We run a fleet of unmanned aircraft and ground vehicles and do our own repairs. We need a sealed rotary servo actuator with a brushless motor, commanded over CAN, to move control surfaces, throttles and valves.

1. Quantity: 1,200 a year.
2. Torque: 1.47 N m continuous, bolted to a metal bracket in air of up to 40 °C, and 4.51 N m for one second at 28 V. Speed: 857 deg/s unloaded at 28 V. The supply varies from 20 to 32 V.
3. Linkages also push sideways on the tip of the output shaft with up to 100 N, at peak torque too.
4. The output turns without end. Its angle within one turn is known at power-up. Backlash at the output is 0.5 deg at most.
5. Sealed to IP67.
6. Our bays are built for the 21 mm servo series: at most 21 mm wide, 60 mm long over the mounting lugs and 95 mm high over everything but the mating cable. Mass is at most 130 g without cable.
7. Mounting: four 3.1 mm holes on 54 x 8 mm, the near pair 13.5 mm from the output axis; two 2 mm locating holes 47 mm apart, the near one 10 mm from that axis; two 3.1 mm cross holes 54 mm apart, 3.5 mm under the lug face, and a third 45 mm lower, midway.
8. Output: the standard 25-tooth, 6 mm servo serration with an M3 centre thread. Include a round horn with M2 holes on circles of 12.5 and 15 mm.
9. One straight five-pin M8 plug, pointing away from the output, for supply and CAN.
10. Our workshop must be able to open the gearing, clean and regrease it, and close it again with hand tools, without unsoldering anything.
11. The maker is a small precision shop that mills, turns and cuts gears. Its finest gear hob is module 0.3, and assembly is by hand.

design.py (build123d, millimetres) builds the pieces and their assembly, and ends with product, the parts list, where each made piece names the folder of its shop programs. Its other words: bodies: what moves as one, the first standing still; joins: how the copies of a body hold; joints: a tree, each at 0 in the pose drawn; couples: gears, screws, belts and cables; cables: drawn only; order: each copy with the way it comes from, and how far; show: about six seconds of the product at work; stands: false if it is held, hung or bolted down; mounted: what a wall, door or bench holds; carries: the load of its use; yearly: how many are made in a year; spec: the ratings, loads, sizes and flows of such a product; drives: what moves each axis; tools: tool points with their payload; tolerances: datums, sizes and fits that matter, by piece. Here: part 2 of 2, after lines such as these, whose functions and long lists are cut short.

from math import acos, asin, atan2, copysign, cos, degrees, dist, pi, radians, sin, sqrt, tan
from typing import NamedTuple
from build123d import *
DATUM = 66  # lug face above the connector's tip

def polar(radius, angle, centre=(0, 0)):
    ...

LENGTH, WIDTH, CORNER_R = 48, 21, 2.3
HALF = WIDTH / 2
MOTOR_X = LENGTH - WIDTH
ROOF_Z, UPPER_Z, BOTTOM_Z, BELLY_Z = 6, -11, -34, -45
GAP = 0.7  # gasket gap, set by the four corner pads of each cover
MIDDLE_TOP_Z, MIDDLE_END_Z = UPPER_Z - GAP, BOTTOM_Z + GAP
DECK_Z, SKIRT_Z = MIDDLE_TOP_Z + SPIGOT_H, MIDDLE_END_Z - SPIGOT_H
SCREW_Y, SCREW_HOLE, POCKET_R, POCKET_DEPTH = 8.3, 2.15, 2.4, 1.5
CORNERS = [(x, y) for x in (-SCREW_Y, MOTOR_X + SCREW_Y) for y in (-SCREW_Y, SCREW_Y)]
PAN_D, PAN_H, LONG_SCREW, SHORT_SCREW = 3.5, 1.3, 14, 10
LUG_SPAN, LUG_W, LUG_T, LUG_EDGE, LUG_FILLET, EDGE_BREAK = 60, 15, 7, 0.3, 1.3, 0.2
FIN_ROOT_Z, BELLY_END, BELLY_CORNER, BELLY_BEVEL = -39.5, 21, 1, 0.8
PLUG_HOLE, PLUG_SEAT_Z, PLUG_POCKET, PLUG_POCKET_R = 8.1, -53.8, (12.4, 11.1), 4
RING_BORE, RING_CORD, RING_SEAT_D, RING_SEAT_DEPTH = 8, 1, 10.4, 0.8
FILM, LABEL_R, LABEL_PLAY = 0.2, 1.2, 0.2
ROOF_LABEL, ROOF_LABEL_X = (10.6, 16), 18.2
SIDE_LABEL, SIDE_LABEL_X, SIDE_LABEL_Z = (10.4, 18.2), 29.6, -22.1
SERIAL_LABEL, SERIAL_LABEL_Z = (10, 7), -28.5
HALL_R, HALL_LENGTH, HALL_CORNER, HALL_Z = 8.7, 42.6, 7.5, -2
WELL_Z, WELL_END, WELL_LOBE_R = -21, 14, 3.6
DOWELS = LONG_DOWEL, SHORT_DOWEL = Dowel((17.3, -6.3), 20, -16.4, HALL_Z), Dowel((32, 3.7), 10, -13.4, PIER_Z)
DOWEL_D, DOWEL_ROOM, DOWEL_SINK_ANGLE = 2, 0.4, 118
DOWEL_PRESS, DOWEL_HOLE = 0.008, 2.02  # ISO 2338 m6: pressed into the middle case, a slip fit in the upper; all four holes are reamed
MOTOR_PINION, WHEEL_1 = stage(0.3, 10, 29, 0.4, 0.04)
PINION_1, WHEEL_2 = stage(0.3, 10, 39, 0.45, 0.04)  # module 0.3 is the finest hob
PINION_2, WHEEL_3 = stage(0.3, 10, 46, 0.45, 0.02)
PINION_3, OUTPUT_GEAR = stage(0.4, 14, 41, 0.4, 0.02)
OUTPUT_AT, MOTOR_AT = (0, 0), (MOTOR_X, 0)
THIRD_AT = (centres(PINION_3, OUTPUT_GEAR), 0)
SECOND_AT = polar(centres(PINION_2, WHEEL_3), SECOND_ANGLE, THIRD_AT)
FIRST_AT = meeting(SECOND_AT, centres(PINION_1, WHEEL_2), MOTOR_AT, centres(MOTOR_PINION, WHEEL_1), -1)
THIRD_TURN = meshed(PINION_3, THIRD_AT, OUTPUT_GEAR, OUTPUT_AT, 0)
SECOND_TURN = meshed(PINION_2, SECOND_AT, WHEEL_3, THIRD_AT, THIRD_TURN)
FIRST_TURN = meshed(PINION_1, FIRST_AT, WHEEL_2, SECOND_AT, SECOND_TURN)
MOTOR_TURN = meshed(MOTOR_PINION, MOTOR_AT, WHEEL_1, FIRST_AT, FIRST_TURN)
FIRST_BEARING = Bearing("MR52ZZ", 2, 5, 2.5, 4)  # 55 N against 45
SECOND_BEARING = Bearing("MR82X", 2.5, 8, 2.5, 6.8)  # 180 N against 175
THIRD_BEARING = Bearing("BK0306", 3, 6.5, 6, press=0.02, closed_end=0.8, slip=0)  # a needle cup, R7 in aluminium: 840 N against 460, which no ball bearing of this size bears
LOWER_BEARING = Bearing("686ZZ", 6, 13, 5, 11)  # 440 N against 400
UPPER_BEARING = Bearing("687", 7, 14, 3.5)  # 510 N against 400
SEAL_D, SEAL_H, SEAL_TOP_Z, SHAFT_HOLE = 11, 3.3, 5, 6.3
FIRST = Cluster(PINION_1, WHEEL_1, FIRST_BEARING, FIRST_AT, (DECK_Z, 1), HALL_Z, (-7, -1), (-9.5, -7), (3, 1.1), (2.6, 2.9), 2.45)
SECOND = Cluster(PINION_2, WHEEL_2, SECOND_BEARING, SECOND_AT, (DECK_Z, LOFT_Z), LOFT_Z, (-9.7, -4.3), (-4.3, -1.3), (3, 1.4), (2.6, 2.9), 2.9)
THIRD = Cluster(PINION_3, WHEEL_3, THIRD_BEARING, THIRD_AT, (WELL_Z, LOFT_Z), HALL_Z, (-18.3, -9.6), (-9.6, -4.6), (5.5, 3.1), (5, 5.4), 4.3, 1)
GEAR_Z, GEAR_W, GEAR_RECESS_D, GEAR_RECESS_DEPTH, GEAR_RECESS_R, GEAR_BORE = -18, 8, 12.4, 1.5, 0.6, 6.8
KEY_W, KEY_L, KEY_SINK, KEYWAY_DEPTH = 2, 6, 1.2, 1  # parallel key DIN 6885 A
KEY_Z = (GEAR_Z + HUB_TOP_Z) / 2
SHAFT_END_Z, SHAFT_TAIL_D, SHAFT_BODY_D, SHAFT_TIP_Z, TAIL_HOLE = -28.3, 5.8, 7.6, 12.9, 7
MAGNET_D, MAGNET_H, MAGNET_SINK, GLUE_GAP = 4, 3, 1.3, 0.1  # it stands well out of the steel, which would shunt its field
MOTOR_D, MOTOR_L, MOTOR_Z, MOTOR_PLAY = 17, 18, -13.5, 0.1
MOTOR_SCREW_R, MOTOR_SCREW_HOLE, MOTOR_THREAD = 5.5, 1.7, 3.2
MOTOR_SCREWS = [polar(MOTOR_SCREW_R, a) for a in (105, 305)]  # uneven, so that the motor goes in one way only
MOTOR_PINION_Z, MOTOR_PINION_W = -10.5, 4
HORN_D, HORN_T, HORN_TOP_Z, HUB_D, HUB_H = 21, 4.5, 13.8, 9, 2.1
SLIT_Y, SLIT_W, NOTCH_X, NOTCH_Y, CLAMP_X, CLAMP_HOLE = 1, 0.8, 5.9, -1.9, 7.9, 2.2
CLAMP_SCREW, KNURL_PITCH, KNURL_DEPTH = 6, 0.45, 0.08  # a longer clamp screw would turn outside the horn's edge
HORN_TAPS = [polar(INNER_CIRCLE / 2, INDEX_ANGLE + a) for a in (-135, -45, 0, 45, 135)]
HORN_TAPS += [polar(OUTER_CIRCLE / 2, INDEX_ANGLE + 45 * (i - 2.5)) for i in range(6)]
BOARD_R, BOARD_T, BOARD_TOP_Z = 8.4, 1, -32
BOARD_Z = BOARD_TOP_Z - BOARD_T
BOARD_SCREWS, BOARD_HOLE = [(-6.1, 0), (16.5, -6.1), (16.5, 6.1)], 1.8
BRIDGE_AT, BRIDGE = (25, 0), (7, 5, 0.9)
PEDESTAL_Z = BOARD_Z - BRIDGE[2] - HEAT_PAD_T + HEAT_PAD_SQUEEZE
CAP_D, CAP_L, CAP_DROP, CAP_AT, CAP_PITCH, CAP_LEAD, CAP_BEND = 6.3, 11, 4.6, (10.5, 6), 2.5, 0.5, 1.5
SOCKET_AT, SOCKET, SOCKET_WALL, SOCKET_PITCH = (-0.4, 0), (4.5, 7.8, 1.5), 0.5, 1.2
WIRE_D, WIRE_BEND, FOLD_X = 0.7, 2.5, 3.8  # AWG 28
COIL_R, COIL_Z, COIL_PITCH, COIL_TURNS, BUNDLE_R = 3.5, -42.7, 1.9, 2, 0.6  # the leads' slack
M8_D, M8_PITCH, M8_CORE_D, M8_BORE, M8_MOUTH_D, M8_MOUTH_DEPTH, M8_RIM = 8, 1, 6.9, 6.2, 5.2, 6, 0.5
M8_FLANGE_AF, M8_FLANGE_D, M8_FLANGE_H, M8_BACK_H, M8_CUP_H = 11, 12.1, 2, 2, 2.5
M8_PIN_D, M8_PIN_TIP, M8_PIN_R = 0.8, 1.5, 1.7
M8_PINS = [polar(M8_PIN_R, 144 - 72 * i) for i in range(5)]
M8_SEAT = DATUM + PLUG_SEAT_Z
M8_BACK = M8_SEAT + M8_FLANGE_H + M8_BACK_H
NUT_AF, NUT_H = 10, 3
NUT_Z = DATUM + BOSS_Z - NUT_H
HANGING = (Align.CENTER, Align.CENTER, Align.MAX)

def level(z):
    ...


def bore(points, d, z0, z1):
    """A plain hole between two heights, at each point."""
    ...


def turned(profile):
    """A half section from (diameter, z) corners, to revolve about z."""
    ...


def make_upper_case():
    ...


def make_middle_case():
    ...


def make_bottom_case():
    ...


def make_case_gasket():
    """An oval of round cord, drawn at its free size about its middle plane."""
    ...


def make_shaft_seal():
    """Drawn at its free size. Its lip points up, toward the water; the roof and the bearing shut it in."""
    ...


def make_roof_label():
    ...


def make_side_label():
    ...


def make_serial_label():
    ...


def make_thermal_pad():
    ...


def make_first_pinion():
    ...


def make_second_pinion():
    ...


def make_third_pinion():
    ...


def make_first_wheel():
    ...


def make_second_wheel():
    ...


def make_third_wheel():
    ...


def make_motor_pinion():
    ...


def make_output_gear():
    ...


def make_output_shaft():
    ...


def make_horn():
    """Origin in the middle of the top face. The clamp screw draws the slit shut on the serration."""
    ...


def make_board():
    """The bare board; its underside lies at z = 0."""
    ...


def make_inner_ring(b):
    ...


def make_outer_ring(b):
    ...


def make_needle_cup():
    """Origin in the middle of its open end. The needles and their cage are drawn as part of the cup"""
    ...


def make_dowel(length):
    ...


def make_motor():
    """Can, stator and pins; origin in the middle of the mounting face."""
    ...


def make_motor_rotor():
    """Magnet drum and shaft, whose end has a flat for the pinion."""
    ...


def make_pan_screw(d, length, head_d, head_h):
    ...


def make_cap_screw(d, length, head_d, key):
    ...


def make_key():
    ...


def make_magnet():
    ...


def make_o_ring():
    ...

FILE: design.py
def make_connector_shell():
    # Its thread is drawn as rings
    crests = [corner for i in range(6) for corner in ((M8_CORE_D, 1.5 + i * M8_PITCH), (M8_D, 1.9 + i * M8_PITCH), (M8_D, 2.05 + i * M8_PITCH))]
    with BuildPart() as p:
        with BuildSketch(level(M8_SEAT)):
            RegularPolygon(M8_FLANGE_AF / 2, 6, major_radius=False)
            Circle(M8_FLANGE_D / 2, mode=Mode.INTERSECT)
        extrude(amount=M8_FLANGE_H)
        revolve(turned([(0, M8_RIM), (M8_CORE_D, M8_RIM), *crests, (M8_D, M8_BACK), (0, M8_BACK)]), Axis.Z)
        add(bore([(0, 0)], M8_BORE, 0, M8_BACK), mode=Mode.SUBTRACT)
    return p.part


def make_connector_insert():
    with BuildPart() as p:
        revolve(turned([(M8_MOUTH_D, 0), (M8_CORE_D - 0.4, 0), (M8_CORE_D, 0.2), (M8_CORE_D, M8_RIM), (M8_BORE, M8_RIM), (M8_BORE, M8_BACK),
                        (0, M8_BACK), (0, M8_MOUTH_DEPTH), (M8_MOUTH_D, M8_MOUTH_DEPTH)]), Axis.Z)
        add(bore(M8_PINS, M8_PIN_D, M8_MOUTH_DEPTH, M8_BACK), mode=Mode.SUBTRACT)
    return p.part


def make_connector_pin():
    with BuildPart() as p:
        add(bore([(0, 0)], M8_PIN_D, M8_PIN_TIP, M8_BACK))
        fillet(p.edges().group_by(Axis.Z)[0], 0.3)
        add(bore([(0, 0)], M8_PIN_D + 0.5, M8_BACK, M8_BACK + M8_CUP_H))
    return p.part


def make_connector_nut():
    corner = NUT_AF / cos(radians(30))
    with BuildPart() as p:
        with BuildSketch():
            RegularPolygon(NUT_AF / 2, 6, major_radius=False, rotation=30)
        extrude(amount=NUT_H)
        revolve(turned([(M8_D, 0), (NUT_AF - 0.1, 0), (corner + 0.1, 0.45), (corner + 0.1, NUT_H - 0.45), (NUT_AF - 0.1, NUT_H), (M8_D, NUT_H)]), Axis.Z, mode=Mode.INTERSECT)
    return p.part


def make_capacitor():
    """Lying across the case under the board; origin between its leads, on the board's underside."""
    with BuildPart() as p:
        with BuildSketch(Plane.XZ.offset(CAP_BEND)), Locations((0, -CAP_DROP)):
            Circle(CAP_D / 2)
        extrude(amount=CAP_L)
        fillet(p.edges().filter_by(GeomType.CIRCLE), 0.4)
        for x in (-CAP_PITCH / 2, CAP_PITCH / 2):
            with BuildLine(Plane.YZ.offset(x)) as lead:
                FilletPolyline((0, BOARD_T + 0.8), (0, -CAP_DROP), (-CAP_BEND, -CAP_DROP), radius=0.8)
            with BuildSketch(level(BOARD_T + 0.8)), Locations((x, 0)):
                Circle(CAP_LEAD / 2)
            sweep(path=lead.line)
    return p.part


def make_bridge_chip():
    with BuildPart() as p:
        Box(*BRIDGE, align=HANGING)
    return p.part


LEAD_PLUG = (SOCKET[0] - SOCKET_WALL, SOCKET[1] - 2 * SOCKET_WALL, SOCKET[2] - 0.3)
LOCK_GRIP = 0.04


def make_lead_plug(grip=LOCK_GRIP):
    """Keyed by a nose on one side; the leads leave it toward +x."""
    with BuildPart() as p:
        with BuildSketch(level(-SOCKET[2])):
            with Locations((SOCKET_WALL / 2, 0)):
                Rectangle(LEAD_PLUG[0], LEAD_PLUG[1] + grip)
            with Locations((0, LEAD_PLUG[1] / 2)):
                Rectangle(1, SOCKET_WALL)
        extrude(amount=LEAD_PLUG[2])
    return p.part


def make_lead_socket():
    with BuildPart() as p:
        Box(*SOCKET, align=HANGING)
        add(make_lead_plug(grip=0), mode=Mode.SUBTRACT)
    return p.part


# ================================================================ assembly
def at(point, z, turn=0):
    return Location((*point, DATUM + z), (0, 0, turn))


def from_below(point, z, turn=0):
    return Location((*point, DATUM + z), (180, 0, -turn))


def seats(c):
    return [at(c.at, c.bearings_z[0] - c.bearing.width), at(c.at, c.bearings_z[1])]


HOME = at(OUTPUT_AT, 0)
LOWER_SEAT, UPPER_SEAT = at(OUTPUT_AT, WELL_Z - LOWER_BEARING.width), at(OUTPUT_AT, HALL_Z)

if __name__ == "__main__":
    gasket, pin, cup = make_case_gasket(), make_connector_pin(), make_needle_cup()
    first_inner, second_inner = map(make_inner_ring, (FIRST_BEARING, SECOND_BEARING))
    first_outer, second_outer = map(make_outer_ring, (FIRST_BEARING, SECOND_BEARING))
    long_screw, short_screw = make_pan_screw(2, LONG_SCREW, PAN_D, PAN_H), make_pan_screw(2, SHORT_SCREW, PAN_D, PAN_H)
    motor_screw, board_screw = make_pan_screw(1.6, 6, 3.2, 1.3), make_pan_screw(1.6, 4, 3.2, 1.3)
    assembly = Compound(children=[
        HOME * make_middle_case(),  # Middle case-1
        HOME * make_upper_case(),  # Upper case-1
        HOME * make_bottom_case(),  # Bottom case-1
        *[at(OUTPUT_AT, z) * gasket for z in (UPPER_Z - GAP / 2, BOTTOM_Z + GAP / 2)],  # Case gasket
        *[at(c, -POCKET_DEPTH) * long_screw for c in CORNERS],  # Long case screw
        *[from_below(c, BELLY_Z + POCKET_DEPTH) * long_screw for c in CORNERS[:2]],  # Long case screw
        *[from_below(c, FIN_ROOT_Z) * short_screw for c in CORNERS[2:]],  # Short case screw
        at(LONG_DOWEL.at, LONG_DOWEL.foot_z) * make_dowel(LONG_DOWEL.length),  # Dowel-1
        at(SHORT_DOWEL.at, SHORT_DOWEL.foot_z) * make_dowel(SHORT_DOWEL.length),  # Short dowel-1
        at(MOTOR_AT, MOTOR_Z) * make_motor(),  # Motor-1
        at(MOTOR_AT, MOTOR_Z, MOTOR_TURN) * make_motor_rotor(),  # Motor rotor-1
        *[at((MOTOR_X + x, y), DECK_Z) * motor_screw for x, y in MOTOR_SCREWS],  # Motor screw
        at(MOTOR_AT, MOTOR_PINION_Z, MOTOR_TURN) * make_motor_pinion(),  # Motor pinion-1
        at(FIRST_AT, 0, FIRST_TURN) * make_first_pinion(),  # First pinion-1
        at(FIRST_AT, FIRST.wheel_z[0], FIRST_TURN) * make_first_wheel(),  # First wheel-1
        at(SECOND_AT, 0, SECOND_TURN) * make_second_pinion(),  # Second pinion-1
        from_below(SECOND_AT, SECOND.wheel_z[1], SECOND_TURN) * make_second_wheel(),  # Second wheel-1
        at(THIRD_AT, 0, THIRD_TURN) * make_third_pinion(),  # Third pinion-1
        from_below(THIRD_AT, THIRD.wheel_z[1], THIRD_TURN) * make_third_wheel(),  # Third wheel-1
        HOME * make_output_shaft(),  # Output shaft-1
        at(OUTPUT_AT, GEAR_Z) * make_output_gear(),  # Output gear-1
        at((GEAR_BORE / 2 - KEY_SINK, 0), KEY_Z) * make_key(),  # Key-1
        at(OUTPUT_AT, SHAFT_END_Z + MAGNET_SINK - MAGNET_H) * make_magnet(),  # Sensor magnet-1
        *[place * first_outer for place in seats(FIRST)],  # First bearing outer ring
        *[place * first_inner for place in seats(FIRST)],  # First bearing inner ring
        *[place * second_outer for place in seats(SECOND)],  # Second bearing outer ring
        *[place * second_inner for place in seats(SECOND)],  # Second bearing inner ring
        from_below(THIRD_AT, THIRD.bearings_z[0]) * cup,  # Third needle bearing-1
        at(THIRD_AT, THIRD.bearings_z[1]) * cup,  # Third needle bearing-2
        LOWER_SEAT * make_outer_ring(LOWER_BEARING),  # Lower output bearing outer ring-1
        LOWER_SEAT * make_inner_ring(LOWER_BEARING),  # Lower output bearing inner ring-1
        UPPER_SEAT * make_outer_ring(UPPER_BEARING),  # Upper output bearing outer ring-1
        UPPER_SEAT * make_inner_ring(UPPER_BEARING),  # Upper output bearing inner ring-1
        at(OUTPUT_AT, SEAL_TOP_Z - SEAL_H) * make_shaft_seal(),  # Shaft seal-1
        at(OUTPUT_AT, HORN_TOP_Z) * make_horn(),  # Horn-1
        at(OUTPUT_AT, HORN_TOP_Z) * make_cap_screw(3, 5, 5.5, 2.5),  # Centre screw-1
        Location((CLAMP_X, NOTCH_Y, DATUM + HORN_TOP_Z - HORN_T / 2), (90, 0, 0)) * make_pan_screw(2, CLAMP_SCREW, PAN_D, PAN_H),  # Clamp screw-1
        at(OUTPUT_AT, BOARD_Z) * make_board(),  # Board-1
        *[from_below(point, BOARD_Z) * board_screw for point in BOARD_SCREWS],  # Board screw
        at(BRIDGE_AT, BOARD_Z) * make_bridge_chip(),  # Bridge chip-1
        at(BRIDGE_AT, PEDESTAL_Z) * make_thermal_pad(),  # Thermal pad-1
        at(CAP_AT, BOARD_Z) * make_capacitor(),  # Capacitor-1
        at(SOCKET_AT, BOARD_Z) * make_lead_socket(),  # Lead socket-1
        at(SOCKET_AT, BOARD_Z) * make_lead_plug(),  # Lead plug-1
        Location((0, 0, 0)) * make_connector_shell(),  # Connector shell-1
        Location((0, 0, 0)) * make_connector_insert(),  # Connector insert-1
        *[Location((x, y, 0)) * pin for x, y in M8_PINS],  # Connector pin
        Location((0, 0, NUT_Z)) * make_connector_nut(),  # Connector nut-1
        at(OUTPUT_AT, PLUG_SEAT_Z - RING_SEAT_DEPTH / 2) * make_o_ring(),  # Connector O-ring-1
        at((ROOF_LABEL_X, 0), ROOF_Z - FILM) * make_roof_label(),  # Roof label-1
        Location((SIDE_LABEL_X, FILM - HALF, DATUM + SIDE_LABEL_Z), (90, 0, 0)) * make_side_label(),  # Side label-1
        Plane.YZ.shift_origin((0, 0, DATUM + SERIAL_LABEL_Z)).offset(MOTOR_X + HALF).location * make_serial_label(),  # Serial label-1
    ])


# ================================================================ product
UP, DOWN, EAST, WEST = [0, 0, 1], [0, 0, -1], [1, 0, 0], [-1, 0, 0]
CASE_FINISH, GEAR_STEEL = "#343436 anodised aluminium", "case-hardening steel 16MnCr5"
HORN_ALLOY, SHAFT_STEEL = "aluminium 7075-T6", "stainless steel 420"  # the clamp bends the horn; the shaft's tip stands in the weather
MOTOR_NAME = "brushless DC motor 17 x 18 with Hall sensors and winding thermistor, 28 V, 22000 rpm, 5.6 ohm, 3.2 A peak, 155 C winding"
DOWEL_POSITION, SEAT_POSITION = 0.012, 0.022  # the zones' diameters
SEAT_BAND = "JS7"  # a bearing's seat is drawn at the middle of its fit
PAD_SPOT = (1.5 - SCREW_Y, HALF - 1)  # a point of the joint face, beside a corner screw
CONNECTOR_NAME = "M8 panel connector, 5 pins, male, rear mounting, IP67"


def made(folder, material, finish):
    return {"folder": folder, "material": material, "finish": finish}


def thread(male, d, pitch, start, end):
    return {"male": male, "d": d, "pitch": pitch, "from": list(start), "to": list(end)}


def case_screw(length):
    return {"bought": f"pan head screw JIS B1111 M2x{length}, cross recess", "material": "stainless steel 304", "finish": "blackened steel",
            "threads": [thread(True, 2, 0.4, (0, 0, 0), (0, 0, -length))]}


def ball_bearing(b):
    return {"bought": f"ball bearing {b.code} {b.bore}x{b.outside}x{b.width}", "material": "bearing steel 100Cr6", "finish": "steel"}


def rings(size, number):
    return [f"{size} bearing outer ring-{number}", f"{size} bearing inner ring-{number}"]


def copies(name, *numbers):
    return [f"{name}-{n}" for n in numbers]


def hinge(name, moves, point, z):
    return {"name": name, "type": "hinge", "on": "case", "moves": moves, "at": [*point, DATUM + z], "axis": DOWN}


def mesh(follows, drive, pinion, wheel, between):
    return {"follows": follows, "drive": drive, "ratio": -wheel.teeth / pinion.teeth, "between": between}


def put(names, way, travel):
    return {"put": names, "from": way, "travel": travel}


def fit(point, z, d, size):
    return {"at": [*point, z], "d": d, "size": size}


def lined_up(hole, heights, output_bearing, seats_z):
    """A case's datums, its joint face and the dowels' holes; the close places of those holes and of the third shaft's seat; the seats that set the backlash."""
    output_z, third_z, second_z = seats_z
    holes = [[*pin.at, z] for pin, z in zip(DOWELS, heights)]
    return {"general": "ISO 2768-mK", "datums": [[*PAD_SPOT, MIDDLE_TOP_Z], *holes],
            "features": [*[{"at": point, "d": hole, "size": "H7", "position": DOWEL_POSITION} for point in holes],
                         {**fit(THIRD_AT, third_z, THIRD_BEARING.seat, SEAT_BAND), "position": SEAT_POSITION},
                         fit(OUTPUT_AT, output_z, output_bearing.seat, SEAT_BAND), fit(SECOND_AT, second_z, SECOND_BEARING.seat, SEAT_BAND)]}


def lead(index, colour):
    """From a solder cup of the M8 connector to the plug on the board, by a coil in the sump in which the five leads lie as one bundle."""
    across, top = (2 - index) * SOCKET_PITCH, DATUM + BOARD_Z - 1
    lower, inward = (v * BUNDLE_R / M8_PIN_R for v in M8_PINS[index])
    coil = [([*polar(COIL_R - inward, 90 * (k - 1), (FOLD_X, COIL_R)), DATUM + COIL_Z - lower + k * COIL_PITCH / 4],
             [*polar(1, 90 * k), COIL_PITCH / (2 * pi * COIL_R)]) for k in range(4 * COIL_TURNS + 1)]
    climb, spread = top - coil[-1][0][2], across - inward
    rise = [([FOLD_X + WIRE_BEND, across - spread / 2, top - climb / 2], [0, spread, climb]), ([FOLD_X, across, top], WEST),
            ([SOCKET_AT[0] + SOCKET[0] / 2, across, top], WEST)]
    return {"d": WIRE_D, "finish": f"{colour} plastic",
            "through": [["case", point, way] for point, way in (([*M8_PINS[index], M8_BACK + M8_CUP_H], UP), *coil, *rise)]}


product = {
    "name": "Sealed brushless servo actuator, 21 mm, 28 V, CAN bus",
    "yearly": 1200,
    "pieces": {
        "Upper case": made("upper_case", "aluminium 6061-T6", CASE_FINISH),
        "Middle case": made("middle_case", "aluminium 6061-T6", CASE_FINISH),
        "Bottom case": made("bottom_case", "aluminium 6061-T6", CASE_FINISH),
        "Horn": made("horn", HORN_ALLOY, "satin aluminium"),
        "Output shaft": made("output_shaft", SHAFT_STEEL, "steel"),
        "Output gear": made("output_gear", GEAR_STEEL, "steel"),
        "First pinion": made("first_pinion", GEAR_STEEL, "steel"),
        "Second pinion": made("second_pinion", GEAR_STEEL, "steel"),
        "Third pinion": made("third_pinion", GEAR_STEEL, "steel"),
        "First wheel": made("first_wheel", GEAR_STEEL, "steel"),
        "Second wheel": made("second_wheel", GEAR_STEEL, "steel"),
        "Third wheel": made("third_wheel", GEAR_STEEL, "steel"),
        "Motor pinion": made("motor_pinion", GEAR_STEEL, "steel"),
        "Case gasket": made("case_gasket", "silicone", "#3a5aa8 rubber"),
        "Shaft seal": made("shaft_seal", "rubber NBR", "black rubber"),
        "Thermal pad": made("thermal_pad", "silicone", "grey rubber"),
        "Board": made("board", "FR4", "green plastic"),
        "Roof label": made("roof_label", "PET", "black plastic"),
        "Side label": made("side_label", "PET", "black plastic"),
        "Serial label": made("serial_label", "PET", "white plastic"),
        "Motor": {"bought": MOTOR_NAME, "finish": "nickel", "grams": 16,
                  "threads": [thread(False, 1.6, 0.35, (x, y, 0), (x, y, -MOTOR_THREAD)) for x, y in MOTOR_SCREWS]},
        "Motor rotor": {"bought": MOTOR_NAME, "finish": "steel", "grams": 4},
        **{f"{name} bearing {ring} ring": ball_bearing(b) for ring in ("outer", "inner")
           for name, b in (("First", FIRST_BEARING), ("Second", SECOND_BEARING), ("Lower output", LOWER_BEARING), ("Upper output", UPPER_BEARING))},
        "Third needle bearing": {"bought": "drawn cup needle roller bearing BK0306-TV 3x6.5x6, closed end", "material": "bearing steel 100Cr6", "finish": "steel", "grams": 1},
        "Dowel": {"bought": f"ISO2338 {DOWEL_D}x{LONG_DOWEL.length}"},
        "Short dowel": {"bought": f"ISO2338 {DOWEL_D}x{SHORT_DOWEL.length}"},
        "Key": {"bought": "parallel key DIN 6885 A 2x2x6", "material": "steel C45", "finish": "steel"},
        "Sensor magnet": {"bought": "MAGNET 4x3", "finish": "nickel"},  # magnetised across its diameter
        "Long case screw": case_screw(LONG_SCREW),
        "Short case screw": case_screw(SHORT_SCREW),
        "Motor screw": {"bought": "ISO7045 M1.6x6"},
        "Board screw": {"bought": "ISO7045 M1.6x4"},
        "Centre screw": {"bought": "ISO4762 M3x5", "material": "stainless steel 304", "finish": "blackened steel"},
        "Clamp screw": case_screw(CLAMP_SCREW),
        "Bridge chip": {"bought": "three-phase motor driver DRV8316, 35 V 8 A, VQFN-40", "finish": "black plastic", "grams": 0.1},
        "Capacitor": {"bought": "electrolytic capacitor 47 uF 50 V, 6.3 x 11, 125 C", "finish": "dark blue plastic", "grams": 0.5},
        "Lead socket": {"bought": "board header Pico-EZmate 78171-0005, 5 ways", "finish": "black plastic", "grams": 0.1},
        "Lead plug": {"bought": "crimp housing Pico-EZmate 78172-0005, 5 ways", "finish": "white plastic", "grams": 0.1},
        "Connector shell": {"bought": CONNECTOR_NAME, "material": "brass C360", "finish": "nickel",
                            "threads": [thread(True, M8_D, M8_PITCH, (0, 0, 1.5), (0, 0, M8_SEAT - 1))]},
        "Connector insert": {"bought": CONNECTOR_NAME, "material": "PA6-GF30", "finish": "black plastic"},
        "Connector pin": {"bought": CONNECTOR_NAME, "material": "brass C360", "finish": "gold"},
        "Connector nut": {"bought": "panel nut M8x1, 10 across flats", "material": "brass C360", "finish": "nickel",
                          "threads": [thread(False, M8_D, M8_PITCH, (0, 0, 0), (0, 0, NUT_H))]},
        "Connector O-ring": {"bought": "ORING 8x1", "material": "silicone", "finish": "blue rubber"},
    },
    "bodies": {
        "case": ["Middle case-1"],
        "output": ["Output shaft-1", "Output gear-1", "Key-1", "Sensor magnet-1", "Horn-1", "Centre screw-1", "Clamp screw-1",
                   "Lower output bearing inner ring-1", "Upper output bearing inner ring-1"],
        "third gear": ["Third pinion-1", "Third wheel-1"],
        "second gear": ["Second pinion-1", "Second wheel-1", *copies("Second bearing inner ring", 1, 2)],
        "first gear": ["First pinion-1", "First wheel-1", *copies("First bearing inner ring", 1, 2)],
        "rotor": ["Motor rotor-1", "Motor pinion-1"],
    },
    "joins": [
        ["Motor pinion-1", "Motor rotor-1", "glue"],  # retaining compound; the flat carries the torque
        *[[f"{n} wheel-1", f"{n} pinion-1", "press"] for n in ("First", "Second", "Third")],  # with retaining compound, up to the ends of the working teeth; the press tool clocks the spline
        ["Output gear-1", "Output shaft-1", "press"],
        ["Sensor magnet-1", "Output shaft-1", "glue"],
        ["Horn-1", "Output shaft-1", "clamp"],
        # A light press; shoulders in the case and on the shaft shut each bearing in.
        *[[f"{name}-{n}", case, "press"] for n, case in ((1, "Middle case-1"), (2, "Upper case-1"))
          for name in ("First bearing outer ring", "Second bearing outer ring", "Third needle bearing")],
        ["Lower output bearing outer ring-1", "Middle case-1", "press"],
        ["Upper output bearing outer ring-1", "Upper case-1", "press"],
        *[[ring, f"{name} pinion-1", "press"] for name in ("First", "Second") for ring in copies(f"{name} bearing inner ring", 1, 2)],
        *[[f"{name} output bearing inner ring-1", "Output shaft-1", "press"] for name in ("Lower", "Upper")],
        *[[name, "Middle case-1", "press"] for name in ("Dowel-1", "Short dowel-1")],
        ["Shaft seal-1", "Upper case-1", "press"],
        *[[part, "Board-1", "solder"] for part in ("Bridge chip-1", "Capacitor-1", "Lead socket-1", "Motor-1")],
        *[[part, "Connector insert-1", "glue"] for part in ("Connector shell-1", *copies("Connector pin", 1, 2, 3, 4, 5))],  # potted
        ["Lead plug-1", "Lead socket-1", "press"],  # it clicks into a friction lock, whose latches are left out
        ["Thermal pad-1", "Bottom case-1", "glue"],  # by its own tack
        ["Roof label-1", "Upper case-1", "glue"],
        ["Side label-1", "Middle case-1", "glue"],
        ["Serial label-1", "Middle case-1", "glue"],
    ],
    # The output turns without end, clockwise positive; its angle is known absolutely over +-180 degrees.
    "joints": [
        hinge("output", "output", OUTPUT_AT, 0),
        hinge("third shaft", "third gear", THIRD_AT, DECK_Z),
        hinge("second shaft", "second gear", SECOND_AT, DECK_Z),
        hinge("first shaft", "first gear", FIRST_AT, DECK_Z),
        hinge("motor shaft", "rotor", MOTOR_AT, MOTOR_Z),
    ],
    "couples": [
        mesh("third shaft", "output", PINION_3, OUTPUT_GEAR, ["Third pinion-1", "Output gear-1"]),
        mesh("second shaft", "third shaft", PINION_2, WHEEL_3, ["Second pinion-1", "Third wheel-1"]),
        mesh("first shaft", "second shaft", PINION_1, WHEEL_2, ["First pinion-1", "Second wheel-1"]),
        mesh("motor shaft", "first shaft", MOTOR_PINION, WHEEL_1, ["Motor pinion-1", "First wheel-1"]),
    ],
    # 12.1 mN m/A x 3.2 A x 152 x 0.77 = 4.53 N m; 22000 rpm / 152 = 144 rpm. The peak is for one second.
    # The rated torque takes 1.04 A, and is held without end on a metal bracket. Without one, or in a long stall, the controller cuts the torque
    # when its own sensor on the board passes 80 C, or the winding's thermistor 130 C.
    "drives": [{"joint": "output", "by": ["Motor-1", "Motor rotor-1"], "rated": 1.47, "peak": 4.51, "speed": 857, "brake": False}],
    "tools": [{"on": "Horn-1", "at": [*HORN_TAPS[-1], DATUM + HORN_TOP_Z], "payload_kg": 10}],

    # Rails:   +28 V (20 to 32 V, 3.2 A at peak torque) from M8 pin 1, brown lead, to J1.1; return by pin 2, white lead, J1.2.
    #          The M8 plug and two loaded ways of J1 are rated 3 A, and see the peak for a second.
    #          U6 clamps surges under 40 V. The fuse is the vehicle's; a reversed supply blows it through U6.
    #          +3.3 V, 80 mA, from the step-down converter U5, for controller, sensors and transceiver.
    # Motor:   three phases from the bridge U2 (35 V, 8 A peak, with current sensing), by the motor's pins M1.1 to M1.3.
    # Sensors: the winding's thermistor by the motor's pin M1.4, and its Hall sensors by M1.5 to M1.9, to the controller U1;
    #          the angle sensor U3, under the magnet, by SPI.
    # Bus:     CAN high (pin 3, blue) and low (pin 4, black) to the transceiver U4, which stands +-58 V; its suppressor D1 stands off 36 V,
    #          so a short to the supply harms neither. The shield (pin 5, green) reaches the case by a board screw.
    # There is no brake, fan or stop input: the machine's stop button cuts the 28 V.
    # The leads, 60 long, are bonded into one bundle and heat-set as a coil, which draws itself back into the sump, clear of spigot and capacitor.
    "cables": [lead(i, colour) for i, colour in enumerate(("brown", "white", "blue", "black", "green"))],
    # Every screw takes thread locker; teeth and the seal's lip take grease, the motor's can heat paste, the capacitor a bead of silicone.
    "order": [
        {"put": ["Middle case-1"]},
        put(rings("Lower output", 1), UP, 25),
        put(["Third needle bearing-1"], UP, 25),
        put(rings("First", 1), UP, 10),
        put(rings("Second", 1), UP, 10),
        put(["Dowel-1", "Short dowel-1"], UP, 10),
        {"group": "motor", "steps": [{"put": ["Motor-1", "Motor rotor-1"]}, put(["Motor pinion-1"], UP, 10)]},
        put(["@motor"], DOWN, 35),
        put(copies("Motor screw", 1, 2), UP, 12),
        {"group": "output", "steps": [{"put": ["Output shaft-1"]}, put(["Key-1"], EAST, 8), put(["Output gear-1"], DOWN, 25), put(["Sensor magnet-1"], DOWN, 6)]},
        put(["@output"], UP, 25),
        {"group": "third gear", "steps": [{"put": ["Third pinion-1"]}, put(["Third wheel-1"], UP, 16)]},
        put(["@third gear"], UP, 42),
        {"group": "first gear", "steps": [{"put": ["First pinion-1"]}, put(["First wheel-1"], DOWN, 10)]},
        put(["@first gear"], UP, 30),
        {"group": "second gear", "steps": [{"put": ["Second pinion-1"]}, put(["Second wheel-1"], UP, 10)]},
        put(["@second gear"], UP, 30),
        put(["Case gasket-1"], UP, 30),
        {"group": "cover", "steps": [{"put": ["Upper case-1"]}, put(["Shaft seal-1"], DOWN, 20), put(rings("Upper output", 1), DOWN, 16),
                                     put(["Third needle bearing-2"], DOWN, 20), put(rings("First", 2), DOWN, 18), put(rings("Second", 2), DOWN, 18)]},
        put(["@cover"], UP, 30),
        put(copies("Long case screw", 1, 2, 3, 4), UP, 30),
        {"group": "board", "steps": [{"put": ["Board-1"]}, put(["Bridge chip-1"], DOWN, 5), put(["Lead socket-1"], DOWN, 5), put(["Capacitor-1"], DOWN, 8)]},
        put(["@board"], DOWN, 12),
        put(copies("Board screw", 1, 2, 3), DOWN, 15),
        put(["Case gasket-2"], DOWN, 15),
        {"group": "bottom", "steps": [{"put": ["Bottom case-1"]}, put(["Connector O-ring-1"], UP, 25),
                                      put(["Connector shell-1", "Connector insert-1", *copies("Connector pin", 1, 2, 3, 4, 5)], UP, 36),
                                      put(["Connector nut-1"], DOWN, 12), put(["Thermal pad-1"], UP, 6)]},
        put(["Lead plug-1"], DOWN, 5),  # pressed straight in, with the coil drawn out and the bottom case lying beside the joint
        put(["@bottom"], DOWN, 15),
        put([*copies("Long case screw", 5, 6), *copies("Short case screw", 1, 2)], DOWN, 40),
        put(["Roof label-1"], UP, 10),
        put(["Side label-1"], [0, -1, 0], 5),
        put(["Serial label-1"], EAST, 10),
        put(["Horn-1"], UP, 10),
        put(["Centre screw-1"], UP, 10),
        put(["Clamp screw-1"], [0, -1, 0], 18),
    ],
    "show": [
        {"move": {"output": 60}, "seconds": 0.8},
        {"move": {"output": -60}, "seconds": 1},
        {"move": {"output": 180}, "seconds": 1.4},
        {"move": {"output": -180}, "seconds": 1.8},
        {"move": {"output": 0}, "seconds": 1},
    ],
    # The dowels' holes and the bearing seats of a case are cut in one set-up; the needle cups need their seats closely in line.
    # Play in the seats and on the journals of the slow shafts shows as backlash at the horn, so these are held closely.
    "tolerances": {"Upper case": lined_up(DOWEL_HOLE, [pin.mouth_z + 1 for pin in DOWELS], UPPER_BEARING, [z + 1 for z in (HALL_Z, THIRD.bearings_z[1], SECOND.bearings_z[1])]),
                   "Middle case": lined_up(DOWEL_D, [DECK_Z - 1] * len(DOWELS), LOWER_BEARING, [z - 1 for z in (WELL_Z, THIRD.bearings_z[0], SECOND.bearings_z[0])]),
                   "Output shaft": {"features": [fit(OUTPUT_AT, WELL_Z - 1, LOWER_BEARING.journal, "h5"), fit(OUTPUT_AT, HALL_Z + 1, UPPER_BEARING.journal, "h5")]},
                   "Third pinion": {"features": [fit((0, 0), z, THIRD_BEARING.journal, "js5") for z in (THIRD.bearings_z[0] - 1, THIRD.bearings_z[1] + 1)]}},
    "stands": False,
    "mounted": ["Upper case-1"],  # by its four lug holes; on its side, the bottom lug takes the third screw
    "carries": [{"on": ["Horn-1"], "newtons": 100, "way": [0, 1, 0]}],
    "spec": {
        "size": [LUG_SPAN, WIDTH, None], "grams": 130, "volts": 28, "ip": 67,
        "mates": [["Connector shell-1", "M8x1"]],
        "loads": [{"joint": "output", "newton_metres": 4.51}, {"on": "Output shaft-1", "newtons": 100, "way": [0, 1, 0], "at": [0, 0, DATUM + SHAFT_TIP_Z]}],
    },
}
